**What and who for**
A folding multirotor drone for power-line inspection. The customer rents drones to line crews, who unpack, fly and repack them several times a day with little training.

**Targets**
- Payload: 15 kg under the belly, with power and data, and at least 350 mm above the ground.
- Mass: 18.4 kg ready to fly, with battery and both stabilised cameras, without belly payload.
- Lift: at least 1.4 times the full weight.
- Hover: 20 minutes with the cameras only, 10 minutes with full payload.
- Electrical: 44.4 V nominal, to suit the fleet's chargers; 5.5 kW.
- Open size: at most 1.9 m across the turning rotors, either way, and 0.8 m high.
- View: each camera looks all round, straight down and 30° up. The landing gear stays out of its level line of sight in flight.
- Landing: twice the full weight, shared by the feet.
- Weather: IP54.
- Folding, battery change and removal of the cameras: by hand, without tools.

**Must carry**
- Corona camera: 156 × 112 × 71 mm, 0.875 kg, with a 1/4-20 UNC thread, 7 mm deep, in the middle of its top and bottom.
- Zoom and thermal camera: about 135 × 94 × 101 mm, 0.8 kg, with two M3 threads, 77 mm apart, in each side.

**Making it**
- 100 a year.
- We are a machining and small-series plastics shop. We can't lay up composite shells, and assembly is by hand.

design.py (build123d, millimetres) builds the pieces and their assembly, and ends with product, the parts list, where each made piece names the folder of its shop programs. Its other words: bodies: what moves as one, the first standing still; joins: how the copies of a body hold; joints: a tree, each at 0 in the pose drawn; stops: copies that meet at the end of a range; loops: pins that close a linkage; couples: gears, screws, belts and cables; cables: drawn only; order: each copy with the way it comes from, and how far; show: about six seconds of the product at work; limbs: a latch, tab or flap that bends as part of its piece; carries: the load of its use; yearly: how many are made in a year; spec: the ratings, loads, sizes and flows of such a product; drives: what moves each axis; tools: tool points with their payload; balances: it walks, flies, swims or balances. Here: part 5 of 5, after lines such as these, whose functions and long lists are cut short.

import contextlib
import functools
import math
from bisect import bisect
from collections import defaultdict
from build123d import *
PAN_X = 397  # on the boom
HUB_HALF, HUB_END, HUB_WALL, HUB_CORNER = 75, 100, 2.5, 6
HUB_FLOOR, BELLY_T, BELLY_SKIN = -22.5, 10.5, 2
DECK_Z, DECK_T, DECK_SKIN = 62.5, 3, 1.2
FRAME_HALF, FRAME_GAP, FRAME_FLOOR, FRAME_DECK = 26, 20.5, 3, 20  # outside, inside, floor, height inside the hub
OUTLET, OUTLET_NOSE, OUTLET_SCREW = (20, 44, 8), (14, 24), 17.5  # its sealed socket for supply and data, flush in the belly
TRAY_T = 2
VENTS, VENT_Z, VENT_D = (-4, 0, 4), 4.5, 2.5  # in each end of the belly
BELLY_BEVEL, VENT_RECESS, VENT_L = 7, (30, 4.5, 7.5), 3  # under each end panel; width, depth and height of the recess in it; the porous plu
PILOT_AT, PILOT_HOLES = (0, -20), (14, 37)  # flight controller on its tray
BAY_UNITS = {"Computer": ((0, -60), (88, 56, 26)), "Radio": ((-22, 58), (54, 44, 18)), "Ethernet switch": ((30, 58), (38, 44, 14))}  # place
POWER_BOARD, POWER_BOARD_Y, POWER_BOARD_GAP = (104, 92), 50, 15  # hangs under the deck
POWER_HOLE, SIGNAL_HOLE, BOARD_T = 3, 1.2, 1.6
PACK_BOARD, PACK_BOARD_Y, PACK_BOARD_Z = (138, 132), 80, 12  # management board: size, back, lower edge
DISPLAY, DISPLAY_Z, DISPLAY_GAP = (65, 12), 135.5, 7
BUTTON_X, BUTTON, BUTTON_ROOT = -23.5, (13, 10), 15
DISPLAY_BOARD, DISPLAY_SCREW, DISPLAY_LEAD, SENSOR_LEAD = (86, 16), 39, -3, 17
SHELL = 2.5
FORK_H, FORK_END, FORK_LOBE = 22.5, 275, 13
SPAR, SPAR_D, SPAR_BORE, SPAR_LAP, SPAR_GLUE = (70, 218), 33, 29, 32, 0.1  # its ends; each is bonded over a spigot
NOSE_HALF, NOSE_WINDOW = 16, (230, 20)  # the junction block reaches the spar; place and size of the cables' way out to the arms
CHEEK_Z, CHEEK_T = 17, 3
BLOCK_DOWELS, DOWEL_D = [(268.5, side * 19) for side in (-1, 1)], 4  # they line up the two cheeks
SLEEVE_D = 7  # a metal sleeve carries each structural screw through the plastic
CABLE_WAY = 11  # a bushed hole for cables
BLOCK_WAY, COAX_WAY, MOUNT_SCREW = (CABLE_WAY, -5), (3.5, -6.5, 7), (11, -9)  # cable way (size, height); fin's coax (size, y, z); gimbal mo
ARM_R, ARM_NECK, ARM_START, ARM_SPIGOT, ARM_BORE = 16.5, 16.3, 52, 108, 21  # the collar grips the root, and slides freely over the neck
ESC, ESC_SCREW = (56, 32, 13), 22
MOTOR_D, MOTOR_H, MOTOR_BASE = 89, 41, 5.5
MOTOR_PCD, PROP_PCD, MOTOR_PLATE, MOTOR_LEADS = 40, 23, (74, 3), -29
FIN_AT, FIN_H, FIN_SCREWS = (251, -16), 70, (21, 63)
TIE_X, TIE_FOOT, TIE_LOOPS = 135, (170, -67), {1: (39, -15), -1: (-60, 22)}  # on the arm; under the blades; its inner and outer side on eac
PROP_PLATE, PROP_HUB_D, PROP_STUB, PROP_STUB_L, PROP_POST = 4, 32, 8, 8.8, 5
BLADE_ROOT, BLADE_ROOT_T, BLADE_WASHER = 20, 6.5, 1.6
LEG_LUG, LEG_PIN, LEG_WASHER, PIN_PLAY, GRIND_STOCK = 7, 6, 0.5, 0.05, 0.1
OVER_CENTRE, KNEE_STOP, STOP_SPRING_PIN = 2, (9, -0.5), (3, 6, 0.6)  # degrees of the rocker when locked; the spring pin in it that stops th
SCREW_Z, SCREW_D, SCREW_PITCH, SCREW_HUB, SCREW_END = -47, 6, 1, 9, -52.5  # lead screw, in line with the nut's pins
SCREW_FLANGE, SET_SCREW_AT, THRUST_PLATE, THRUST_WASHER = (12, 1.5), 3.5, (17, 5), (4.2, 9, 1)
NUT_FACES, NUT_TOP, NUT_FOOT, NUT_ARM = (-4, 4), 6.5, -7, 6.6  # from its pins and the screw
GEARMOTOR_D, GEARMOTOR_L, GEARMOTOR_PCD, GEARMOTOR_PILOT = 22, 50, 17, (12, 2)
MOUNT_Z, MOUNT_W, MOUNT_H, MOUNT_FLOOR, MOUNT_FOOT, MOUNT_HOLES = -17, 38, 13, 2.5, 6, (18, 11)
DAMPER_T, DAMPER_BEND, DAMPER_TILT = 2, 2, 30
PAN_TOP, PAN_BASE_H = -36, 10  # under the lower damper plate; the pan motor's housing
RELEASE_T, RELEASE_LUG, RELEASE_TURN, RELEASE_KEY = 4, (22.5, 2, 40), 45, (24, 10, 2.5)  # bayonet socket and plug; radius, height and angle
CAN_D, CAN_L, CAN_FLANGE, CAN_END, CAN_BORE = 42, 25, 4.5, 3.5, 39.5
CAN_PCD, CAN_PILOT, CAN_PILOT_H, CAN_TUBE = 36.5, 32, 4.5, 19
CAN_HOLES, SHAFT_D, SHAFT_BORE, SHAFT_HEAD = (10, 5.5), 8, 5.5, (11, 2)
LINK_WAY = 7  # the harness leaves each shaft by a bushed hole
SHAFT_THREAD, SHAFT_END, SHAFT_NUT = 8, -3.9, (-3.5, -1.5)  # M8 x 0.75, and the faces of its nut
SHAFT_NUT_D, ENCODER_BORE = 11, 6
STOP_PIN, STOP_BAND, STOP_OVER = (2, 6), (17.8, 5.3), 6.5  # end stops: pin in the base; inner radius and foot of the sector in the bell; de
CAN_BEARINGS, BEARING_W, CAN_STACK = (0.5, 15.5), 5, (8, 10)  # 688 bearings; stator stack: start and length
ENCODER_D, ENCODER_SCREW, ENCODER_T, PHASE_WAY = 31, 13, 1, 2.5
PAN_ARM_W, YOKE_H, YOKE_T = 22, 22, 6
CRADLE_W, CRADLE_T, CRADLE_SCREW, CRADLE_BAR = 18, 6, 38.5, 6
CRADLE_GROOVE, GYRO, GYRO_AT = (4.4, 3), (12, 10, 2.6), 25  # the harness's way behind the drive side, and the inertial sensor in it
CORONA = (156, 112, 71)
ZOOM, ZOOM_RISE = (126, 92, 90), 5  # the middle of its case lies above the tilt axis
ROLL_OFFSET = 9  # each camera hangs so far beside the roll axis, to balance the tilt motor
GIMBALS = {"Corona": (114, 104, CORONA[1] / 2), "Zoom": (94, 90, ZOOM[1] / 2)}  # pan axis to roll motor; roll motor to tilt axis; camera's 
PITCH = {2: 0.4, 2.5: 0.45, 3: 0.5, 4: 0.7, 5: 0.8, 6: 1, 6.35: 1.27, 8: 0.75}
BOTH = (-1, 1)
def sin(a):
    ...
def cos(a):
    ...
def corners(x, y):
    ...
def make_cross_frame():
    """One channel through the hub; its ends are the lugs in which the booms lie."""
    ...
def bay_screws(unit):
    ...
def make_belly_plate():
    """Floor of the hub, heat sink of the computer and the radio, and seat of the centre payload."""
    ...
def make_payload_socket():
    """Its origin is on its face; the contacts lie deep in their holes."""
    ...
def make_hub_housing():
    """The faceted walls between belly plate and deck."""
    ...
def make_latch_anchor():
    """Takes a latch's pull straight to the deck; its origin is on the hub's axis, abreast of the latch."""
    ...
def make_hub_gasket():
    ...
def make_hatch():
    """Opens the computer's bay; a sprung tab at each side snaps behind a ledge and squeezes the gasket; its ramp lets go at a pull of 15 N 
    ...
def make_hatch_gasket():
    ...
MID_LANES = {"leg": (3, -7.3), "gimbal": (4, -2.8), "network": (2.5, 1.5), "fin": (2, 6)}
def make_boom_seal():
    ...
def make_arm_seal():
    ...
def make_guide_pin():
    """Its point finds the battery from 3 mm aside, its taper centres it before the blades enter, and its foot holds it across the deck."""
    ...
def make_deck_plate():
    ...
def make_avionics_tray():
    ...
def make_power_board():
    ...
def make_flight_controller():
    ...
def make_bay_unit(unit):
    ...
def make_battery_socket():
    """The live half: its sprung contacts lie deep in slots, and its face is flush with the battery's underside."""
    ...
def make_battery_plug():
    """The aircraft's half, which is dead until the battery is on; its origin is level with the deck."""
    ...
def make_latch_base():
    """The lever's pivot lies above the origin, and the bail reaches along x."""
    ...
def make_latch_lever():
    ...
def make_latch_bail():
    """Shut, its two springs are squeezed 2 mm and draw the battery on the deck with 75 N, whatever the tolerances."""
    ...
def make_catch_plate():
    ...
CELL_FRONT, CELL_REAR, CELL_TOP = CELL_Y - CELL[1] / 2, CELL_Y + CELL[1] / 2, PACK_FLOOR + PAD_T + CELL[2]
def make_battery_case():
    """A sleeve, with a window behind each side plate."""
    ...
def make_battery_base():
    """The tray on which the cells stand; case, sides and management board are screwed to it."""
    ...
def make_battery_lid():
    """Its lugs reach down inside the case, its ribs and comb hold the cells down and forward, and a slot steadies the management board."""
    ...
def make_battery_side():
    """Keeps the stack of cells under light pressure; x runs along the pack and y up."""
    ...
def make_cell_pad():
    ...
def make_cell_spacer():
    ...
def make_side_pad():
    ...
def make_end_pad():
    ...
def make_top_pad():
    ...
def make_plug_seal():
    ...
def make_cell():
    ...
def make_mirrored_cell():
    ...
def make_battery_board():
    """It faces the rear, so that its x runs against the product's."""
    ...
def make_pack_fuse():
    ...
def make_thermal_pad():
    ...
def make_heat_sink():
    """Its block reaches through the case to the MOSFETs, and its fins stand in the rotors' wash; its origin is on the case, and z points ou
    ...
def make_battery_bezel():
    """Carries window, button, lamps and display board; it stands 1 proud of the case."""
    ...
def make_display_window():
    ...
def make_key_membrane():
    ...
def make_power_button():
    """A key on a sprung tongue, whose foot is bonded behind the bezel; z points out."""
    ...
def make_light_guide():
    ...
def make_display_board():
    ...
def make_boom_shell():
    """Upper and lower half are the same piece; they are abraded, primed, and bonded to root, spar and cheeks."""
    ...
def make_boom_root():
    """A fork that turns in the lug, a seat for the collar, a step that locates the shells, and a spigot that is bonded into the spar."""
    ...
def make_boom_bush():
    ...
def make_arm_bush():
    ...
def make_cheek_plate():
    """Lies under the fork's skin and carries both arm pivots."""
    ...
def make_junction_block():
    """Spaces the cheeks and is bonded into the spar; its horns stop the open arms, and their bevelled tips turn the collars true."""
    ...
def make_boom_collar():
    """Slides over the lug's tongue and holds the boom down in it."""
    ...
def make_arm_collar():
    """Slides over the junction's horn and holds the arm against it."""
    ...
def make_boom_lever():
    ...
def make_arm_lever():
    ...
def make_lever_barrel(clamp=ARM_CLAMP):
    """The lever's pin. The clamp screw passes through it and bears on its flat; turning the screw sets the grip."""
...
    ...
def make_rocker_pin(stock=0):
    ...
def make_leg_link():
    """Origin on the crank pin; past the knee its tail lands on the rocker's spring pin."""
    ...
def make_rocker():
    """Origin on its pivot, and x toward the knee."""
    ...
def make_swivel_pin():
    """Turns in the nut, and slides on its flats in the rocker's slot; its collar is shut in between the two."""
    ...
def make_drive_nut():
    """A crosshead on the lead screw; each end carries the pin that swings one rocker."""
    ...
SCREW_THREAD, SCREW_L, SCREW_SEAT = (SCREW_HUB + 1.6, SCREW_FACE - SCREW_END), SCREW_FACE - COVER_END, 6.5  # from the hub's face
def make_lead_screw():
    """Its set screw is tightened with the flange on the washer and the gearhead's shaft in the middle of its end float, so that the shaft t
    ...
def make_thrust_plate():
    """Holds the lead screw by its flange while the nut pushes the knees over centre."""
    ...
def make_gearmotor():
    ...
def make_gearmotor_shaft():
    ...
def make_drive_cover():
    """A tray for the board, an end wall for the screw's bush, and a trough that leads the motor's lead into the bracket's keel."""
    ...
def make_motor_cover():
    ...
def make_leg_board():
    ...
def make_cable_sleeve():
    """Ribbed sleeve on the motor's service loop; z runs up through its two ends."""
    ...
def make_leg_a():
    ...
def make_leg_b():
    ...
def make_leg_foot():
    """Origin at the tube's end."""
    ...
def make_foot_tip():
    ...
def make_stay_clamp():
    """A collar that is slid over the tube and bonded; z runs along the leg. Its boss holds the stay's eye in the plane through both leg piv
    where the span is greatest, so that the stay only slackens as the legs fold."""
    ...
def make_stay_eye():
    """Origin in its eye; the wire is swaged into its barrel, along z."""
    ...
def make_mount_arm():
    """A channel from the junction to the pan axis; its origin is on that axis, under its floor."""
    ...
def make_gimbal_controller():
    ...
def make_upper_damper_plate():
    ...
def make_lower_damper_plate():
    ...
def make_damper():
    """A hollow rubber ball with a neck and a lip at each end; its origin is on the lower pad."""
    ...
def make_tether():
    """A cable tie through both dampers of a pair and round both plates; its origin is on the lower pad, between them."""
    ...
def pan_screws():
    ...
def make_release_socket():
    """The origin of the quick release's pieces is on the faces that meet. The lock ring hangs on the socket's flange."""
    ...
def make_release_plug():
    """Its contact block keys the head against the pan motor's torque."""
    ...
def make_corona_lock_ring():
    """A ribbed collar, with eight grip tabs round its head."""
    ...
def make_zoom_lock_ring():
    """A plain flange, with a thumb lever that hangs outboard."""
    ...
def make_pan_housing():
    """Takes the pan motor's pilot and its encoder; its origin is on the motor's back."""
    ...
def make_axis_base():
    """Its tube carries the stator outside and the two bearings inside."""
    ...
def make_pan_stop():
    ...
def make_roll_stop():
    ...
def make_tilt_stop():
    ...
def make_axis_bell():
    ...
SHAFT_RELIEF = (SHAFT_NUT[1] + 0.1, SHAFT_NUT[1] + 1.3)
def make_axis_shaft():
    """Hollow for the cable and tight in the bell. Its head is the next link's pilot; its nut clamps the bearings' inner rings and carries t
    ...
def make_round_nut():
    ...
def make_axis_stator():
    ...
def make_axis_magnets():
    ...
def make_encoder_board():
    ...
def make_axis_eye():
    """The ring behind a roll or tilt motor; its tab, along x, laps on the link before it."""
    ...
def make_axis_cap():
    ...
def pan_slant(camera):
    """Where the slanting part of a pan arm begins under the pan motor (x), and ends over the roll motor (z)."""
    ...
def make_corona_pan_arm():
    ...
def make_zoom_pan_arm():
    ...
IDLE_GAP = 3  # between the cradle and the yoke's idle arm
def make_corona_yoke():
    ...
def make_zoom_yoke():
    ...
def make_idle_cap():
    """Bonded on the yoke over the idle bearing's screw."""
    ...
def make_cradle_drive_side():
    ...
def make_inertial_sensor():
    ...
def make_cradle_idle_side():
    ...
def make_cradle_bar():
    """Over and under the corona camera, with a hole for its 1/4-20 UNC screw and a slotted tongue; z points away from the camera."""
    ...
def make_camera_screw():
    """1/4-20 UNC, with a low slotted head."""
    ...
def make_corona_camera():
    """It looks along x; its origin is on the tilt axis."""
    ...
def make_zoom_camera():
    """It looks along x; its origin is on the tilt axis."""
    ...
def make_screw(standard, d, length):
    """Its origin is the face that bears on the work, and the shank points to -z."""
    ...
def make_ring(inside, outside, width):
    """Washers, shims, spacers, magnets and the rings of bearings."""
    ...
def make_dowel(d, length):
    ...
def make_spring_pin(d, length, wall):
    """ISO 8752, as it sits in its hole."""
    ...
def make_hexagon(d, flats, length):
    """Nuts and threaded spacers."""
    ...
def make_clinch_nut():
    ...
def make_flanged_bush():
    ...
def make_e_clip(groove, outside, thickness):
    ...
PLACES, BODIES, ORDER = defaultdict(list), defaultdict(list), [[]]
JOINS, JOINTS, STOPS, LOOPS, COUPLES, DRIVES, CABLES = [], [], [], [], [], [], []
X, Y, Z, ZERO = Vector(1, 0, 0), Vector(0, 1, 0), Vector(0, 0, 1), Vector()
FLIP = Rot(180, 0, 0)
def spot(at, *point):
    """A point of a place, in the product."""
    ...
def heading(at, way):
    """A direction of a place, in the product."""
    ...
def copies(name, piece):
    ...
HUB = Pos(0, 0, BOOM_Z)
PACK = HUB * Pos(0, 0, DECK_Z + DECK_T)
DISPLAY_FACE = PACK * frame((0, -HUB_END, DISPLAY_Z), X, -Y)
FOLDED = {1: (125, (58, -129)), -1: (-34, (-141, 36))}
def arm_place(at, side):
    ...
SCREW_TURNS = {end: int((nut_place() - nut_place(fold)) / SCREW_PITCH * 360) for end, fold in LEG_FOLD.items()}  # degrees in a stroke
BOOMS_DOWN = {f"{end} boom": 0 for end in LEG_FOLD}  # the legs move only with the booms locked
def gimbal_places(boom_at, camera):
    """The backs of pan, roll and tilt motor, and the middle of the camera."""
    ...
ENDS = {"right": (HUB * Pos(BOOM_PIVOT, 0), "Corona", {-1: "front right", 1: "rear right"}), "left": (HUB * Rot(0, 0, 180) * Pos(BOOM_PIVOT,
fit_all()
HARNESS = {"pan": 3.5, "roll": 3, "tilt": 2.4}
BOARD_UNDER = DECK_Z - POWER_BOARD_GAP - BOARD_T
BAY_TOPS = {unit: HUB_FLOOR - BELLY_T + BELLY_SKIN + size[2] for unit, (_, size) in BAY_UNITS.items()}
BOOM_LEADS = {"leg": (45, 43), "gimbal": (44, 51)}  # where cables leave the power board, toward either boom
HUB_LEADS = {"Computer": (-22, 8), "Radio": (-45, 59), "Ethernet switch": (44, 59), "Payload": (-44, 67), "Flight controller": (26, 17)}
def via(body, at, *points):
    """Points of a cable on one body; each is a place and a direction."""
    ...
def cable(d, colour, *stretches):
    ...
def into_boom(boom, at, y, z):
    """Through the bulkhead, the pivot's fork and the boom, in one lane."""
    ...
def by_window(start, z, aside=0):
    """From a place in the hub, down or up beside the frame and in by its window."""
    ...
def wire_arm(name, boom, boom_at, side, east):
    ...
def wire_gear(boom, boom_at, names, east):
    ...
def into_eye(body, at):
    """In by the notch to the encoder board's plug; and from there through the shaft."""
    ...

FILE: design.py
def wire_gimbal(camera, boom, boom_at, east):
    head, pan, roll, tilt = (f"{camera.lower()} {link}" for link in ("head", "pan", "roll", "tilt"))
    pan_at, roll_at, tilt_at, middle = gimbal_places(boom_at, camera)
    (back, reach, half), (d, high), (start, knee) = GIMBALS[camera], MID_LANES["gimbal"], pan_slant(camera)
    cable(d, "black", by_window((east * BOOM_LEADS["gimbal"][0], BOOM_LEADS["gimbal"][1], BOARD_UNDER), high), into_boom(boom, boom_at, 0, high), via(boom, boom_at, ((FORK_END + 8, 0, high), X), ((PAN_X - 25, 0, high), X)))
    (d, z), low = MID_LANES["network"], BLOCK_WAY[1] - 0.6
    cable(d, "black", by_window((30 + 12 * east, 43, BAY_TOPS["Ethernet switch"]), z), into_boom(boom, boom_at, 0, z), via(boom, boom_at, ((SPAR[1] - 6, 0, z), X), ((NOSE_WINDOW[0] + 4, 2.9, low), X), ((FORK_END + 8, 2.9, low), X), ((PAN_X - 25, 6, low), X)))
    arm, fork, beside = pan_at * Pos(0, 0, CAN_L) * FLIP, middle * Pos(-reach, 0), PAN_ARM_W / 2 + 2.2
    plug, (to_roll, from_roll), (to_tilt, from_tilt) = via(head, pan_at, ((0, -1, -CAN_PILOT_H - ENCODER_T), Z)), into_eye(pan, roll_at), into_eye(roll, tilt_at)
    cable(HARNESS["pan"], "black", via(boom, boom_at, ((PAN_X, 0, MOUNT_Z + MOUNT_FLOOR), -Z), ((PAN_X, 0, PAN_TOP), -Z)))
    cable(HARNESS["pan"], "black", via(head, pan_at, ((0, -1, -PAN_BASE_H - 1.5), Z)), plug)
    cable(HARNESS["pan"], "black", plug, via(pan, arm, ((0, 0, -4), -Z), ((-4, 7, -9.5), (-1, 2, 0)), ((start, beside, -7), (-2, 0, -1)), ((-back - 3, beside, knee), (-1, 0, -2)), ((-back - 8, 25, knee - 19), (0, 1, -3))), to_roll)
    cable(HARNESS["roll"], "black", from_roll, via(roll, fork, ((4, -ROLL_OFFSET, 0), X), ((10.5, -ROLL_OFFSET - 2, -7), (0, -1, -2)), ((6, -ROLL_OFFSET - 20, -13.5), -Y), ((17, -half - 7, -13.5), (1, -1, 0)), ((reach - 30, -half - CRADLE_T - CAN_L - 8, -22), (3, 0, -1))), to_tilt)
    groove, shaft = -half - CRADLE_GROOVE[1] / 2, via(tilt, middle, ((0, -half - CRADLE_T + 1, 0), Y))
    if camera == "Corona":  # along the groove and the camera's flank to the socket in its rear
        end = via(tilt, middle, ((-4, groove, 0), -X), ((-CRADLE_W / 2 - 2, groove, 0), -X), ((-28, groove - 0.3, -20), (-1, 0, -2)), ((-48, -half - 2, -42), -X), ((-78, -52, -39), (-3, 1, 1)), ((-90, -44, -28), (0, 1, 1)), ((-CORONA[0] / 2 - 3, -38, -22), X))
    else:
        end = via(tilt, middle, ((0, 4 - half, 0), Y))
    cable(HARNESS["tilt"], "black", from_tilt, shaft, end)
    cable(1.2, "black", from_tilt, shaft, via(tilt, middle, ((0, groove, 4), Z), ((0, groove - 1, GYRO_AT - GYRO[0] / 2), Z)))
    for body, at in ((head, pan_at), (pan, roll_at), (roll, tilt_at)):
        cable(1.8, "red", via(body, at, ((0, ENCODER_SCREW, -CAN_PILOT_H - ENCODER_T - 0.5), Z), ((0, ENCODER_SCREW, CAN_STACK[0] - 2.4), Z)))


def tie_blades(name, boom_at, side):
    """The yellow cord that keeps the folded blades under a front arm."""
    at, (inner, outer), (x, low), top = arm_place(boom_at, side), TIE_LOOPS[side], TIE_FOOT, ARM_R + 2
    across = (TIE_X - x, outer - inner, 0)
    cable(2.4, "yellow", via(f"{name} arm", at, ((TIE_X, 0, top), side * Y), ((TIE_X, side * (top + 1), 2), -Z), ((x, inner, low + 9), -Z), ((x - 3, inner - side * 8, low), across),
                             ((TIE_X + 3, outer + side * 8, low), across), ((TIE_X, outer, low + 9), Z), ((TIE_X, -side * (top + 1), 2), Z), ((TIE_X, -side, top), side * Y)))


def wire_all():
    for (end, (at, camera, names)), east in zip(ENDS.items(), (1, -1)):
        boom = f"{end} boom"
        for side in BOTH:
            wire_arm(names[side], boom, at, side, east)
        wire_gear(boom, at, names, east)
        wire_gimbal(camera, boom, at, east)
        tie_blades(names[-east], at, -east)
    at, fin, (d, z), (_, y, high) = ENDS["left"][0], Vector(*FIN_AT, FORK_H), MID_LANES["fin"], COAX_WAY
    cable(d, "black", by_window((-24, -44, BAY_TOPS["Computer"]), z), into_boom("left boom", at, 0, z),
          via("left boom", at, ((SPAR[1], 0, z), X), ((NOSE_WINDOW[0] + 5, y, high), X), ((FORK_END + 1, y, high), X), ((FORK_END + 9, fin.Y + 5, high + 9), Z), ((FORK_END + 1, fin.Y + 3, FORK_H + 2.6), -X), ((fin.X + 19, fin.Y + 3, FORK_H + 2.6), -X), ((fin.X + 10, fin.Y, FORK_H + 12), Z), ((fin.X + 18, fin.Y, FORK_H + 24), X)))
    for unit in ("Radio", "Ethernet switch"):  # each with a loop of slack
        x, y = HUB_LEADS[unit]
        cable(3, "black", via("hub", HUB, ((x, y, BOARD_UNDER), -Z), ((x / 2, y + 8, 22), (-x, 0, 0)), ((x / 6, y + 18, 16), Y), ((x / 2, y + 24, 12), (x, 0, 0)), ((x * 0.8, y + 14, BAY_TOPS[unit]), -Z)))
    x, y = HUB_LEADS["Computer"]
    cable(3.5, "black", via("hub", HUB, ((x, y, BOARD_UNDER), -Z), ((x - 4, y - 14, 30), -Y), ((-42, -34, 28), -Y), ((-40, -56, 8), -Z), ((-40, -56, BAY_TOPS["Computer"]), -Z)))
    (x, y), top = HUB_LEADS["Payload"], HUB_FLOOR - BELLY_T + BELLY_SKIN + OUTLET[2]
    cable(3.5, "black", via("hub", HUB, ((x, y, BOARD_UNDER), -Z), ((x + 8, y - 16, 18), (1, -3, -3)), ((-16, FRAME_HALF - 3, 4), -Y), ((-8, 4, top), -Z)))
    cable(2.5, "black", by_window((14, 43, BAY_TOPS["Ethernet switch"]), 0, 2), via("hub", HUB, ((8, 4, top), -Z)))
    cable(2.5, "black", via("hub", HUB, ((18, 66, BAY_TOPS["Ethernet switch"]), Z), ((8, 66, -2), -X), ((-2, 66, BAY_TOPS["Radio"]), -Z)))
    cable(2.5, "black", by_window((26, 43, BAY_TOPS["Ethernet switch"]), 6), via("hub", HUB, ((24, 3 - FRAME_HALF, 6), -Y), ((24, -44, BAY_TOPS["Computer"]), -Z)))
    cable(2.5, "black", via("hub", HUB, ((0, PILOT_AT[1] - 42, FRAME_DECK + TRAY_T + 7), -Y), ((0, -78, 12), -Z), ((0, -78, BAY_TOPS["Computer"]), -Z)))
    cable(3, "black", via("hub", HUB, ((*HUB_LEADS["Flight controller"], BOARD_UNDER), -Z), ((HUB_LEADS["Flight controller"][0] + 3, 2, 30), -Y), ((18, -10, FRAME_DECK + TRAY_T + 6), -X)))
    cable(3, "black", via("battery", PACK, ((DISPLAY_LEAD, PACK_BOARD_Y, DISPLAY_Z), -Y), ((DISPLAY_LEAD, 1 + DISPLAY_GAP + BOARD_T - HUB_END, DISPLAY_Z), -Y)))
    cable(1.5, "black", via("battery", PACK, ((SENSOR_LEAD, PACK_BOARD_Y, DISPLAY_Z), -Y), ((SENSOR_LEAD, 20, DISPLAY_Z), -Y), ((SENSOR_LEAD, 8, CELL_TOP), -Z)))


wire_all()


# ---- What each piece is
def threads(d, *spans, male=False):
    return [{"male": male, "d": d, "pitch": PITCH[d], "from": list(start), "to": list(end)} for start, end in spans]


def made(material, finish, *names):
    return {name: {"folder": name.lower().replace(" ", "_"), "material": material, "finish": finish} for name in names}


def bought(what, material, finish, grams, **words):
    return {"bought": what, "material": material, "finish": finish, "grams": grams, **words}


SCREW_STANDARDS = {"Button": "ISO7380", "Cap": "ISO4762", "Countersunk": "ISO10642", "Set": "ISO4026", "Pan": "ISO7045", "Tapping": "TAPPING"}
ANODISED, CARBON, NYLON = "#1c1c1e anodised aluminium", "#1e1e20 plastic", "#2b2c30 plastic"
MOTOR = "brushless outrunner motor, stator 80 x 20, 120 rpm/V, 50 V 3.3 kW, 70 A peak"
GEARMOTOR = "planetary gear motor 22 x 50, 12 V 6 W, 400 rpm"
FRAMELESS = "frameless gimbal motor 35 x 10, 24 V 20 W"
RELEASE = "gimbal quick release 42, bayonet socket with sprung lock ring and catch, 32 contacts of 2 A, 300 N"
LATCH = "sprung toggle latch 40 x 20, 200 N, bail on two drawbar springs of 19 N/mm, free length 11, 9 when shut, solid 7.5"
PIECES = {
    **made("aluminium 7075-T6", ANODISED, "Cross frame", "Boom root", "Cheek plate", "Junction block", "Boom collar", "Boom lever", "Arm collar", "Arm lever", "Arm root", "Propeller hub", "Propeller bridge", "Leg bracket", "Leg socket"),
    **made("aluminium 6061-T6", ANODISED, "Belly plate", "Leg foot", "Stay clamp", "Mount arm", "Pan housing", "Axis base", "Axis bell", "Axis eye", "Axis cap", "Idle cap"),
    **made("aluminium 6061-T6", ANODISED, "Corona pan arm", "Zoom pan arm", "Corona yoke", "Zoom yoke", "Cradle drive side", "Cradle idle side", "Cradle bar", "Heat sink", "Latch anchor"),
    **made("aluminium 6061-T6", "aluminium", "Deck plate", "Avionics tray", "Motor plate", "Pod lid"),
    **made("aluminium 5052-H32", ANODISED, "Battery side"),
    **made("aluminium 5052-H32", "aluminium", "Upper damper plate", "Lower damper plate"),
    **made("alloy steel 42CrMo4", "#1e1e20 paint", "Leg A", "Leg B"),
    **made("stainless steel 420", "stainless steel", "Lever barrel", "Boom lever barrel", "Link pin", "Crank pin", "Rocker pin", "Rocker", "Lead screw"),
    **made("stainless steel 420", "blackened steel", "Leg pin"),
    **made("stainless steel 303", "stainless steel", "Axis shaft", "Guide pin", "Swivel pin"),
    **made("stainless steel 304", "stainless steel", "Leg link"),
    **made("brass C360", "brass", "Boom bush", "Arm bush", "Drive nut", "Thrust plate"),
    **made("PA6-GF30", CARBON, "Boom shell", "Arm top", "Arm bottom"),
    **made("PA12", NYLON, "Hub housing", "Hatch", "Battery case", "Battery base", "Battery lid", "Power button", "Collar stop", "Arm stop", "Fin housing", "Rod pedestal", "GNSS base", "GNSS radome", "Drive cover", "Motor cover", "Pan stop", "Roll stop", "Tilt stop"),
    **made("PA12", "#f2dc0c paint", "Battery bezel"),
    **made("resin", "clear", "Light guide"),
    **made("PC", "clear", "Lamp lens"),
    **made("acrylic", "black plastic", "Display window"),
    **made("foam", "dark grey foam", "Cell pad", "Side pad", "End pad", "Top pad", "Plug seal", "Cell spacer", "Hub gasket", "Hatch gasket", "Boom seal", "Arm seal"),
    **made("silicone", "black rubber", "Pod gasket"),
    **made("rubber", "clear", "Key membrane"),
    **made("FR4", "green plastic", "Power board", "Battery board", "Display board", "Leg board", "Encoder board"),
    "Flight controller": bought("flight controller with damped inertial cube, 5 V 3 W", "aluminium", "orange paint", 75, threads=threads(3, *[((x, y, 0), (x, y, 6)) for x, y in corners(*PILOT_HOLES)])),
    **{unit: bought(what, "aluminium", ANODISED, grams, threads=threads(3, *[((x - BAY_UNITS[unit][0][0], y - BAY_UNITS[unit][0][1], 0), (x - BAY_UNITS[unit][0][0], y - BAY_UNITS[unit][0][1], 6)) for x, y in bay_screws(unit)]))
       for unit, what, grams in (("Computer", "companion computer with graphics processor, satellite and traffic receivers, 12 V 15 W", 180), ("Radio", "2 x 2 MIMO data radio, 12 V 8 W", 70), ("Ethernet switch", "five-port Ethernet switch, 12 V 1 W", 30))},
    "Battery socket": bought("shrouded blade battery socket, six power and two signal contacts, 60 V 240 A", "PA6", "black plastic", 24),
    "Battery plug": bought("blade battery plug, six power and two signal contacts, 60 V 240 A", "PA6", "black plastic", 28),
    "Payload socket": bought("flush panel socket, twelve contacts, 60 V 5 A, IP67 when unmated", "PA6", "black plastic", 11, threads=threads(3, *[((0, end * OUTLET_SCREW, BELLY_SKIN), (0, end * OUTLET_SCREW, BELLY_SKIN + OUTLET[2] - 1)) for end in BOTH])),
    "Cell": bought("lithium pouch cell 3.7 V 29 Ah 10 C, hand A, plus tab above", "lithium cell", "aluminium", 455),
    "Mirrored cell": bought("lithium pouch cell 3.7 V 29 Ah 10 C, hand B, plus tab below", "lithium cell", "aluminium", 455),
    "Pack fuse": bought("solder-down fuse 250 A 80 V", "ceramic", "white plastic", 5),
    "Thermal pad": bought("thermal gap pad 2 mm, 6 W/mK", "silicone", "grey rubber", 7),
    "Vent plug": bought("porous vent plug 2.5 x 3, water-repellent", "PA6", "dark grey plastic", 0.01),
    "Boom spar": bought("roll-wrapped carbon tube 33 x 29, cross plies for torsion", "carbon fibre", CARBON, 45),
    **{f"{half} spar cap": bought("unidirectional carbon tape 22 x 1", "carbon fibre", CARBON, 7.5) for half in ("Upper", "Lower")},
    "Neck wrap": bought("woven carbon tape 60 x 0.25, two turns", "carbon fibre", CARBON, 4.7),
    **{f"Blade {hand}": bought(f"folding propeller blade 29 inch, {hand}, carbon laminate with a bushed root, balanced in pairs", "carbon fibre", CARBON, 48) for hand in ("CCW", "CW")},
    "Sleeve 4x7": bought("spacer sleeve 4.3 x 7 x 2.5", "stainless steel", "stainless steel", 0.47),
    **{f"Dowel {size}": {"bought": f"ISO2338 {size}"} for size in ("2x6", "4x40")},
    "Spring pin 3x6": bought("slotted spring pin ISO 8752 3 x 6, stainless", "stainless steel", "stainless steel", 0.2),
    "Tether": bought("weatherproof cable tie 2.5 wide, 80 N", "PA6", "black plastic", 0.3),
    "Inertial sensor": bought("gyro and accelerometer module for the gimbal controller, 3.3 V", "FR4", "green plastic", 0.4),
    **{f"Latch {part}": bought(LATCH, "steel", "blackened steel", grams) for part, grams in (("base", 1.8), ("lever", 2.5), ("bail", 2.8))},
    "Clinch nut M2.5": {"bought": "CLINCH M2.5"},
    "Catch plate": bought("catch plate for toggle latch 40", "steel", "blackened steel", 1.1),
    "Hub standoff": bought("hexagon standoff M3 x 85, female-female", "aluminium", "aluminium", 5, threads=threads(3, ((0, 0, 0), (0, 0, 10)), ((0, 0, DECK_Z - HUB_FLOOR - 10), (0, 0, DECK_Z - HUB_FLOOR)))),
    "Board standoff": bought("hexagon standoff M3 x 15, tapped through", "aluminium", "aluminium", 0.8, threads=threads(3, ((0, 0, 0), (0, 0, POWER_BOARD_GAP)))),
    "Motor base": bought(MOTOR, "aluminium", ANODISED, 120, threads=threads(4, *[((*at, 0), (*at, -8)) for at, _ in motor_holes()[:4]])),
    "Motor windings": bought(MOTOR, "copper", "copper", 330),
    "Motor bell": bought(MOTOR, "steel", ANODISED, 200, threads=threads(3, *[((x, y, -MOTOR_H), (x, y, 6 - MOTOR_H)) for x, y in corners(PROP_PCD / 2 * cos(45), PROP_PCD / 2 * sin(45))])),
    "Speed controller": bought("potted three-phase speed controller with CAN and a 12 V outlet, 52 V 80 A", "aluminium", ANODISED, 65, threads=threads(3, *[((side * ESC_SCREW, 0, 0), (side * ESC_SCREW, 0, -5)) for side in BOTH])),
    "Lamp": bought("LED position lamp module, 12 V 1 W", "aluminium", "white plastic", 2),
    **{name: bought("hinged dipole rod antenna 2.4 GHz, fed through its sealed knuckle, MMCX jack", "ABS", NYLON, grams) for name, grams in (("Rod antenna", 22), ("Rod knuckle", 1))},
    "GNSS antenna": bought("helical multiband GNSS antenna, 5 V 0.2 W", "FR4", "copper", 18),
    "Fin antenna": bought("printed antenna 1090 MHz", "FR4", "green plastic", 2),
    "Gearmotor": bought(GEARMOTOR, "steel", "zinc steel", 80, threads=threads(2.5, *[((x, y, 0), (x, y, -4)) for x, y in corners(GEARMOTOR_PCD / 2 * cos(45), GEARMOTOR_PCD / 2 * sin(45))])),
    "Gearmotor shaft": bought(GEARMOTOR, "steel", "stainless steel", 1.3),
    "Flanged bush": bought("flanged plain bush 4 x 5.5 x 4, flange 9.5, plastic", "filled pa6 with solid lubricant", "dark grey plastic", 0.12),
    "Cable sleeve": bought("corrugated cable sleeve 8 mm", "rubber", "black rubber", 2),
    "Stay eye": bought("swaged eye for 2 mm wire rope, hole 3.2", "stainless steel", "stainless steel", 1.7),
    "Foot tip": bought("push-in rubber bumper 9 x 9", "rubber", "dark grey rubber", 0.8),
    "Damper": bought("rubber damper ball 14 x 12 for 7 mm holes", "rubber", "black rubber", 1.5),
    "Gimbal controller": bought("three-axis gimbal controller, 24 V 3 x 2 A", "aluminium", "aluminium", 55, threads=threads(3, *[((x, y, 0), (x, y, 6)) for x, y in corners(*MOUNT_HOLES)])),
    "Release socket": bought(RELEASE, "aluminium", ANODISED, 17, threads=threads(2.5, *[((*at, 0), (*at, RELEASE_T)) for at in pan_screws()])),
    "Corona lock ring": bought(RELEASE, "aluminium", "#55565c anodised aluminium", 14),
    "Zoom lock ring": bought(RELEASE, "aluminium", ANODISED, 11),
    "Release plug": bought("bayonet plug 42 for a gimbal quick release, 32 sprung contacts of 2 A", "aluminium", ANODISED, 15),
    "Axis stator": bought(FRAMELESS, "copper", "copper", 48),
    "Axis magnets": bought(FRAMELESS, "steel", "zinc steel", 19),
    "Encoder magnet": bought("ring magnet 16 x 11 x 2.5, magnetised across, neodymium", "neodymium", "chrome", 2),
    "Corona camera": bought("solar-blind corona camera, 7 to 28 V 12 W", "aluminium", "#22232a paint", 875, threads=threads(6.35, *[((0, 0, side * CORONA[2] / 2), (0, 0, side * (CORONA[2] / 2 - 7))) for side in BOTH])),
    "Zoom camera": bought("30x zoom and 640 x 512 thermal camera, 24 V 10 W", "ABS", "#2a2729 plastic", 800, threads=threads(3, *[((0, y, z), (0, y - math.copysign(7, y), z)) for y, z in corners(ZOOM[1] / 2, CRADLE_SCREW)])),
    "Camera screw": bought("camera screw 1/4-20 UNC x 12", "stainless steel", "stainless steel", 5, threads=threads(6.35, ((0, 0, 0), (0, 0, -12)), male=True)),
    **{f"Spacer 8x{length}": bought(f"spacer ring 8 x 10.5 x {length}", "steel", "stainless steel", round(0.28 * length, 2)) for length in (1, 2, 10)},
    "Round nut": bought("slotted round panel nut M8x0.75, 11 wide, 2 thick, brass", "brass", "nickel", 0.76, threads=threads(SHAFT_THREAD, ((0, 0, 0), (0, 0, SHAFT_NUT[1] - SHAFT_NUT[0])))),
    "Leg washer": bought("brass washer 6 x 9.5 x 0.5", "brass", "brass", 0.2),
    "Thrust washer": bought("thrust washer 4.2 x 9 x 1, PTFE on a bronze back", "phosphor bronze", "brass", 0.4),
    "Shim 3x5": bought("shim ring 3 x 5 x 0.5", "steel", "stainless steel", 0.05),
    "Spacer 3x5": bought("spacer sleeve 3 x 5 x 4", "steel", "stainless steel", 0.4),
    **{f"Bearing {size} {ring} ring": {"bought": f"BEARING {size}"} for size in (688, 623) for ring in ("outer", "inner")},
    "Limit magnet": {"bought": "MAGNET 4x2"},
    "E-clip 4": {"bought": "DIN6799 4"},
    "Nylon washer M8": {"bought": "NYLON M8"},
    "Wave washer M8": bought("three-wave spring washer 8.4 x 16 x 0.2, free height 1.4, 25 N at 0.7", "stainless spring steel 301", "stainless steel", 0.25),
    "Friction washer": bought("rubber washer 3.2 x 8 x 2, 70 Shore A", "rubber EPDM", "black rubber", 0.1),
    "Lead sleeve": bought("nylon insulating sleeve 2 x 2.5, 9 long", "PA6", "black plastic", 0.02),
    **{f"Cable bush {size}": bought(f"nylon cable bush {size}", "PA6", "black plastic", grams) for size, grams in (("11x4.5", 0.16), ("11x6", 0.2), ("7x4", 0.06))},
    "Lock nut M3": {"bought": "ISO10511 M3"},
    **{name: {"bought": f"{SCREW_STANDARDS[name.split()[0]]} {name.split()[2]}", "finish": "stainless steel"} for name in sorted(PLACES) if " screw " in name},
}
PIECES["Lead screw"]["threads"] = threads(SCREW_D, [(0, 0, z) for z in SCREW_THREAD], male=True)
PIECES["Drive nut"]["threads"] = threads(SCREW_D, [(x, 0, SCREW_Z) for x in NUT_FACES])
PIECES["Axis shaft"]["threads"] = threads(SHAFT_THREAD, ((0, 0, SHAFT_END), (0, 0, SHAFT_RELIEF[0])), male=True)

CORNERS = {name: side for _, _, names in ENDS.values() for side, name in names.items()}
BLADES_OPEN = {f"{name} blade {k + 1}": -angle for name, side in CORNERS.items() for k, angle in enumerate(FOLDED[side][1])}


def flying(turns, **moves):
    return {"move": {**BOOMS_DOWN, **{f"{name} rotor": 360 * turns for name in CORNERS}, **{name.replace("_", " "): value for name, value in moves.items()}}, "seconds": 1.5, "steady": True}

if __name__ == "__main__":
    assembly = Compound(children=[
        *copies("Cross frame", make_cross_frame()),  # Cross frame
        *copies("Boom root", make_boom_root()),  # Boom root
        *copies("Cheek plate", make_cheek_plate()),  # Cheek plate
        *copies("Junction block", make_junction_block()),  # Junction block
        *copies("Boom collar", make_boom_collar()),  # Boom collar
        *copies("Boom lever", make_boom_lever()),  # Boom lever
        *copies("Arm collar", make_arm_collar()),  # Arm collar
        *copies("Arm lever", make_arm_lever()),  # Arm lever
        *copies("Arm root", make_arm_root()),  # Arm root
        *copies("Propeller hub", make_prop_hub()),  # Propeller hub
        *copies("Propeller bridge", make_prop_bridge()),  # Propeller bridge
        *copies("Leg bracket", make_leg_bracket()),  # Leg bracket
        *copies("Leg socket", make_leg_socket()),  # Leg socket
        *copies("Belly plate", make_belly_plate()),  # Belly plate
        *copies("Leg foot", make_leg_foot()),  # Leg foot
        *copies("Stay clamp", make_stay_clamp()),  # Stay clamp
        *copies("Mount arm", make_mount_arm()),  # Mount arm
        *copies("Pan housing", make_pan_housing()),  # Pan housing
        *copies("Axis base", make_axis_base()),  # Axis base
        *copies("Axis bell", make_axis_bell()),  # Axis bell
        *copies("Axis eye", make_axis_eye()),  # Axis eye
        *copies("Axis cap", make_axis_cap()),  # Axis cap
        *copies("Idle cap", make_idle_cap()),  # Idle cap
        *copies("Corona pan arm", make_corona_pan_arm()),  # Corona pan arm
        *copies("Zoom pan arm", make_zoom_pan_arm()),  # Zoom pan arm
        *copies("Corona yoke", make_corona_yoke()),  # Corona yoke
        *copies("Zoom yoke", make_zoom_yoke()),  # Zoom yoke
        *copies("Cradle drive side", make_cradle_drive_side()),  # Cradle drive side
        *copies("Cradle idle side", make_cradle_idle_side()),  # Cradle idle side
        *copies("Cradle bar", make_cradle_bar()),  # Cradle bar
        *copies("Deck plate", make_deck_plate()),  # Deck plate
        *copies("Avionics tray", make_avionics_tray()),  # Avionics tray
        *copies("Motor plate", make_motor_plate()),  # Motor plate
        *copies("Pod lid", make_pod_lid()),  # Pod lid
        *copies("Battery side", make_battery_side()),  # Battery side
        *copies("Upper damper plate", make_upper_damper_plate()),  # Upper damper plate
        *copies("Lower damper plate", make_lower_damper_plate()),  # Lower damper plate
        *copies("Leg A", make_leg_a()),  # Leg A
        *copies("Leg B", make_leg_b()),  # Leg B
        *copies("Lever barrel", make_lever_barrel()),  # Lever barrel
        *copies("Boom lever barrel", make_boom_lever_barrel()),  # Boom lever barrel
        *copies("Link pin", make_link_pin()),  # Link pin
        *copies("Crank pin", make_crank_pin()),  # Crank pin
        *copies("Rocker pin", make_rocker_pin()),  # Rocker pin
        *copies("Rocker", make_rocker()),  # Rocker
        *copies("Swivel pin", make_swivel_pin()),  # Swivel pin
        *copies("Leg pin", make_leg_pin()),  # Leg pin
        *copies("Lead screw", make_lead_screw()),  # Lead screw
        *copies("Axis shaft", make_axis_shaft()),  # Axis shaft
        *copies("Leg link", make_leg_link()),  # Leg link
        *copies("Boom bush", make_boom_bush()),  # Boom bush
        *copies("Arm bush", make_arm_bush()),  # Arm bush
        *copies("Drive nut", make_drive_nut()),  # Drive nut
        *copies("Thrust plate", make_thrust_plate()),  # Thrust plate
        *copies("Boom shell", make_boom_shell()),  # Boom shell
        *copies("Arm top", make_arm_top()),  # Arm top
        *copies("Arm bottom", make_arm_bottom()),  # Arm bottom
        *copies("Blade CCW", make_blade_ccw()),  # Blade CCW
        *copies("Blade CW", make_blade_cw()),  # Blade CW
        *copies("Hub housing", make_hub_housing()),  # Hub housing
        *copies("Hatch", make_hatch()),  # Hatch
        *copies("Battery case", make_battery_case()),  # Battery case
        *copies("Battery base", make_battery_base()),  # Battery base

        *copies("Battery lid", make_battery_lid()),  # Battery lid
        *copies("Power button", make_power_button()),  # Power button
        *copies("Collar stop", make_collar_stop()),  # Collar stop
        *copies("Arm stop", make_arm_stop()),  # Arm stop
        *copies("Fin housing", make_fin_housing()),  # Fin housing
        *copies("Rod pedestal", make_rod_pedestal()),  # Rod pedestal
        *copies("GNSS base", make_gnss_base()),  # GNSS base
        *copies("GNSS radome", make_gnss_radome()),  # GNSS radome
        *copies("Drive cover", make_drive_cover()),  # Drive cover
        *copies("Motor cover", make_motor_cover()),  # Motor cover
        *copies("Battery bezel", make_battery_bezel()),  # Battery bezel
        *copies("Lamp lens", make_lamp_lens()),  # Lamp lens
        *copies("Light guide", make_light_guide()),  # Light guide
        *copies("Display window", make_display_window()),  # Display window
        *copies("Cell pad", make_cell_pad()),  # Cell pad
        *copies("Side pad", make_side_pad()),  # Side pad
        *copies("End pad", make_end_pad()),  # End pad
        *copies("Top pad", make_top_pad()),  # Top pad
        *copies("Key membrane", make_key_membrane()),  # Key membrane
        *copies("Plug seal", make_plug_seal()),  # Plug seal
        *copies("Pod gasket", make_pod_gasket()),  # Pod gasket
        *copies("Heat sink", make_heat_sink()),  # Heat sink
        *copies("Guide pin", make_guide_pin()),  # Guide pin
        *copies("Latch anchor", make_latch_anchor()),  # Latch anchor
        *copies("Pan stop", make_pan_stop()),  # Pan stop
        *copies("Roll stop", make_roll_stop()),  # Roll stop
        *copies("Tilt stop", make_tilt_stop()),  # Tilt stop
        *copies("Cell spacer", make_cell_spacer()),  # Cell spacer
        *copies("Hub gasket", make_hub_gasket()),  # Hub gasket
        *copies("Hatch gasket", make_hatch_gasket()),  # Hatch gasket
        *copies("Boom seal", make_boom_seal()),  # Boom seal
        *copies("Arm seal", make_arm_seal()),  # Arm seal
        *copies("Power board", make_power_board()),  # Power board
        *copies("Battery board", make_battery_board()),  # Battery board
        *copies("Display board", make_display_board()),  # Display board
        *copies("Leg board", make_leg_board()),  # Leg board
        *copies("Encoder board", make_encoder_board()),  # Encoder board
        *copies("Flight controller", make_flight_controller()),  # Flight controller
        *copies("Computer", make_bay_unit("Computer")),  # Computer
        *copies("Radio", make_bay_unit("Radio")),  # Radio
        *copies("Ethernet switch", make_bay_unit("Ethernet switch")),  # Ethernet switch
        *copies("Battery socket", make_battery_socket()),  # Battery socket
        *copies("Battery plug", make_battery_plug()),  # Battery plug
        *copies("Payload socket", make_payload_socket()),  # Payload socket
        *copies("Cell", make_cell()),  # Cell
        *copies("Mirrored cell", make_mirrored_cell()),  # Mirrored cell
        *copies("Pack fuse", make_pack_fuse()),  # Pack fuse
        *copies("Thermal pad", make_thermal_pad()),  # Thermal pad
        *copies("Upper spar cap", make_upper_spar_cap()),  # Upper spar cap
        *copies("Lower spar cap", make_lower_spar_cap()),  # Lower spar cap
        *copies("Neck wrap", make_neck_wrap()),  # Neck wrap
        *copies("Tether", make_tether()),  # Tether
        *copies("Inertial sensor", make_inertial_sensor()),  # Inertial sensor
        *copies("Boom spar", make_ring(SPAR_BORE, SPAR_D, SPAR[1] - SPAR[0])),  # Boom spar
        *copies("Vent plug", make_ring(0, VENT_D - 0.05, VENT_L)),  # Vent plug
        *copies("Sleeve 4x7", make_ring(4.3, SLEEVE_D, SHELL)),  # Sleeve 4x7
        *copies("Dowel 2x6", make_dowel(*STOP_PIN)),  # Dowel 2x6
        *copies("Spring pin 3x6", make_spring_pin(*STOP_SPRING_PIN)),  # Spring pin 3x6
        *copies("Dowel 4x40", make_dowel(DOWEL_D, 2 * (CHEEK_Z + CHEEK_T))),  # Dowel 4x40
        *copies("Latch base", make_latch_base()),  # Latch base
        *copies("Latch lever", make_latch_lever()),  # Latch lever
        *copies("Latch bail", make_latch_bail()),  # Latch bail
        *copies("Catch plate", make_catch_plate()),  # Catch plate
        *copies("Clinch nut M2.5", make_clinch_nut()),  # Clinch nut M2.5
        *copies("Hub standoff", make_hexagon(3, 5.5, DECK_Z - HUB_FLOOR)),  # Hub standoff
        *copies("Board standoff", make_hexagon(3, 5.5, POWER_BOARD_GAP)),  # Board standoff
        *copies("Motor base", make_motor_base()),  # Motor base
        *copies("Motor windings", make_motor_windings()),  # Motor windings
        *copies("Motor bell", make_motor_bell()),  # Motor bell
        *copies("Speed controller", make_speed_controller()),  # Speed controller
        *copies("Lamp", make_lamp()),  # Lamp
        *copies("Rod antenna", make_rod_antenna()),  # Rod antenna
        *copies("Rod knuckle", make_rod_knuckle()),  # Rod knuckle
        *copies("GNSS antenna", make_gnss_antenna()),  # GNSS antenna
        *copies("Fin antenna", make_fin_antenna()),  # Fin antenna
        *copies("Gearmotor", make_gearmotor()),  # Gearmotor
        *copies("Gearmotor shaft", make_gearmotor_shaft()),  # Gearmotor shaft
        *copies("Flanged bush", make_flanged_bush()),  # Flanged bush
        *copies("Cable sleeve", make_cable_sleeve()),  # Cable sleeve
        *copies("Stay eye", make_stay_eye()),  # Stay eye
        *copies("Foot tip", make_foot_tip()),  # Foot tip
        *copies("Damper", make_damper()),  # Damper
        *copies("Gimbal controller", make_gimbal_controller()),  # Gimbal controller
        *copies("Release socket", make_release_socket()),  # Release socket
        *copies("Corona lock ring", make_corona_lock_ring()),  # Corona lock ring
        *copies("Zoom lock ring", make_zoom_lock_ring()),  # Zoom lock ring
        *copies("Release plug", make_release_plug()),  # Release plug
        *copies("Axis stator", make_axis_stator()),  # Axis stator
        *copies("Axis magnets", make_axis_magnets()),  # Axis magnets
        *copies("Encoder magnet", make_ring(SHAFT_NUT_D + 0.05, 16, 2.5)),  # Encoder magnet
        *copies("Corona camera", make_corona_camera()),  # Corona camera
        *copies("Zoom camera", make_zoom_camera()),  # Zoom camera
        *copies("Camera screw", make_camera_screw()),  # Camera screw
        *copies("Spacer 8x1", make_ring(8.1, 10.5, 1)),  # Spacer 8x1
        *copies("Spacer 8x2", make_ring(8.1, 10.5, 2)),  # Spacer 8x2
        *copies("Spacer 8x10", make_ring(8.1, 10.5, 10)),  # Spacer 8x10
        *copies("Round nut", make_round_nut()),  # Round nut
        *copies("Leg washer", make_ring(6.1, 9.5, LEG_WASHER)),  # Leg washer
        *copies("Shim 3x5", make_ring(3.1, 5, 0.5)),  # Shim 3x5
        *copies("Spacer 3x5", make_ring(3.1, 5, IDLE_GAP + 1)),  # Spacer 3x5
        *copies("Bearing 688 outer ring", make_ring(10.6, 16, BEARING_W)),  # Bearing 688 outer ring
        *copies("Bearing 688 inner ring", make_ring(8, 10.6, BEARING_W)),  # Bearing 688 inner ring
        *copies("Bearing 623 outer ring", make_ring(5.2, 10, 4)),  # Bearing 623 outer ring
        *copies("Bearing 623 inner ring", make_ring(3, 5.2, 4)),  # Bearing 623 inner ring
        *copies("Limit magnet", make_ring(0, 4, 2)),  # Limit magnet
        *copies("Thrust washer", make_ring(*THRUST_WASHER)),  # Thrust washer
        *copies("E-clip 4", make_e_clip(4, 9, 0.7)),  # E-clip 4
        *copies("Nylon washer M8", make_ring(8.4, 16, BLADE_WASHER)),  # Nylon washer M8
        *copies("Wave washer M8", make_ring(8.4, 16, PROP_STUB_L - BLADE_WASHER - BLADE_ROOT_T)),  # Wave washer M8
        *copies("Friction washer", make_ring(3.2, 8, 2)),  # Friction washer
        *copies("Lead sleeve", make_ring(2, PHASE_WAY - 0.05, CAN_FLANGE + CAN_PILOT_H)),  # Lead sleeve
        *copies("Cable bush 11x4.5", make_ring(9, CABLE_WAY - 0.1, MOUNT_FLOOR + DAMPER_T)),  # Cable bush 11x4.5
        *copies("Cable bush 11x6", make_ring(9, CABLE_WAY - 0.1, MOUNT_FOOT)),  # Cable bush 11x6
        *copies("Cable bush 7x4", make_ring(SHAFT_BORE, LINK_WAY - 0.1, YOKE_T - SHAFT_HEAD[1] - 0.1)),  # Cable bush 7x4
        *copies("Lock nut M3", make_hexagon(3, 5.5, 4)),  # Lock nut M3
        *copies("Button screw M2.5x4", make_screw("ISO7380", 2.5, 4)),  # Button screw M2.5x4
        *copies("Button screw M2.5x5", make_screw("ISO7380", 2.5, 5)),  # Button screw M2.5x5
        *copies("Button screw M2.5x12", make_screw("ISO7380", 2.5, 12)),  # Button screw M2.5x12
        *copies("Button screw M2.5x16", make_screw("ISO7380", 2.5, 16)),  # Button screw M2.5x16
        *copies("Button screw M3x10", make_screw("ISO7380", 3, 10)),  # Button screw M3x10
        *copies("Button screw M3x12", make_screw("ISO7380", 3, 12)),  # Button screw M3x12
        *copies("Button screw M3x25", make_screw("ISO7380", 3, 25)),  # Button screw M3x25
        *copies("Button screw M3x30", make_screw("ISO7380", 3, 30)),  # Button screw M3x30
        *copies("Button screw M3x6", make_screw("ISO7380", 3, 6)),  # Button screw M3x6
        *copies("Button screw M3x8", make_screw("ISO7380", 3, 8)),  # Button screw M3x8
        *copies("Button screw M4x12", make_screw("ISO7380", 4, 12)),  # Button screw M4x12
        *copies("Button screw M4x30", make_screw("ISO7380", 4, 30)),  # Button screw M4x30
        *copies("Button screw M5x16", make_screw("ISO7380", 5, 16)),  # Button screw M5x16
        *copies("Button screw M6x16", make_screw("ISO7380", 6, 16)),  # Button screw M6x16
        *copies("Cap screw M3x16", make_screw("ISO4762", 3, 16)),  # Cap screw M3x16
        *copies("Cap screw M4x12", make_screw("ISO4762", 4, 12)),  # Cap screw M4x12
        *copies("Cap screw M4x25", make_screw("ISO4762", 4, 25)),  # Cap screw M4x25
        *copies("Countersunk screw M2.5x10", make_screw("ISO10642", 2.5, 10)),  # Countersunk screw M2.5x10
        *copies("Countersunk screw M3x10", make_screw("ISO10642", 3, 10)),  # Countersunk screw M3x10
        *copies("Countersunk screw M3x16", make_screw("ISO10642", 3, 16)),  # Countersunk screw M3x16
        *copies("Countersunk screw M3x8", make_screw("ISO10642", 3, 8)),  # Countersunk screw M3x8
        *copies("Pan screw M2x5", make_screw("ISO7045", 2, 5)),  # Pan screw M2x5
        *copies("Set screw M3x3", make_screw("ISO4026", 3, 3)),  # Set screw M3x3
        *copies("Tapping screw 2.2x4.5", make_screw("TAPPING", 2.2, 4.5)),  # Tapping screw 2.2x4.5
        *copies("Tapping screw 2.2x6.5", make_screw("TAPPING", 2.2, 6.5)),  # Tapping screw 2.2x6.5
        *copies("Tapping screw 2.2x9.5", make_screw("TAPPING", 2.2, 9.5)),  # Tapping screw 2.2x9.5
        *copies("Tapping screw 2.9x6.5", make_screw("TAPPING", 2.9, 6.5)),  # Tapping screw 2.9x6.5
        *copies("Tapping screw 2.9x9.5", make_screw("TAPPING", 2.9, 9.5)),  # Tapping screw 2.9x9.5
    ])

product = {
    "name": "HERA power-line inspection quadcopter",
    "yearly": 100,
    "pieces": PIECES,
    "bodies": dict(BODIES),
    "joins": JOINS,
    "joints": JOINTS,
    "limbs": [{"name": "power button", "of": "Power button-1", "box": [[-10, -8, -3], [BUTTON_ROOT, 8, 3]], "at": spot(DISPLAY_FACE, BUTTON_X + BUTTON_ROOT, 0, -1.75), "axis": heading(DISPLAY_FACE, -Y), "range": [0, 2.2]}],
    "stops": STOPS,
    "loops": LOOPS,
    "couples": COUPLES,
    "drives": DRIVES,
    "tools": [{"on": "Belly plate-1", "at": spot(HUB, 0, 0, HUB_FLOOR - BELLY_T), "payload_kg": 15}],
    "balances": True,
    "cables": CABLES,
    "order": ORDER[0],
    "show": [
        {"move": BLADES_OPEN, "seconds": 1},
        flying(2, left_lead_screw=SCREW_TURNS["left"]),
        flying(4, right_lead_screw=SCREW_TURNS["right"], corona_pan=70, corona_tilt=40, corona_roll=20, zoom_pan=-110, zoom_tilt=40, zoom_roll=-20),
        flying(6, corona_pan=130, corona_tilt=70, corona_roll=-40, zoom_pan=-50, zoom_tilt=90, zoom_roll=25),
        flying(8, corona_pan=0, corona_tilt=0, corona_roll=0, zoom_pan=0, zoom_tilt=0, zoom_roll=0),
    ],
    "carries": [{"on": ["Belly plate-1"], "newtons": 150}],
    "spec": {"grams": 18400, "volts": 44.4, "watts": 5500, "ip": 54},
}
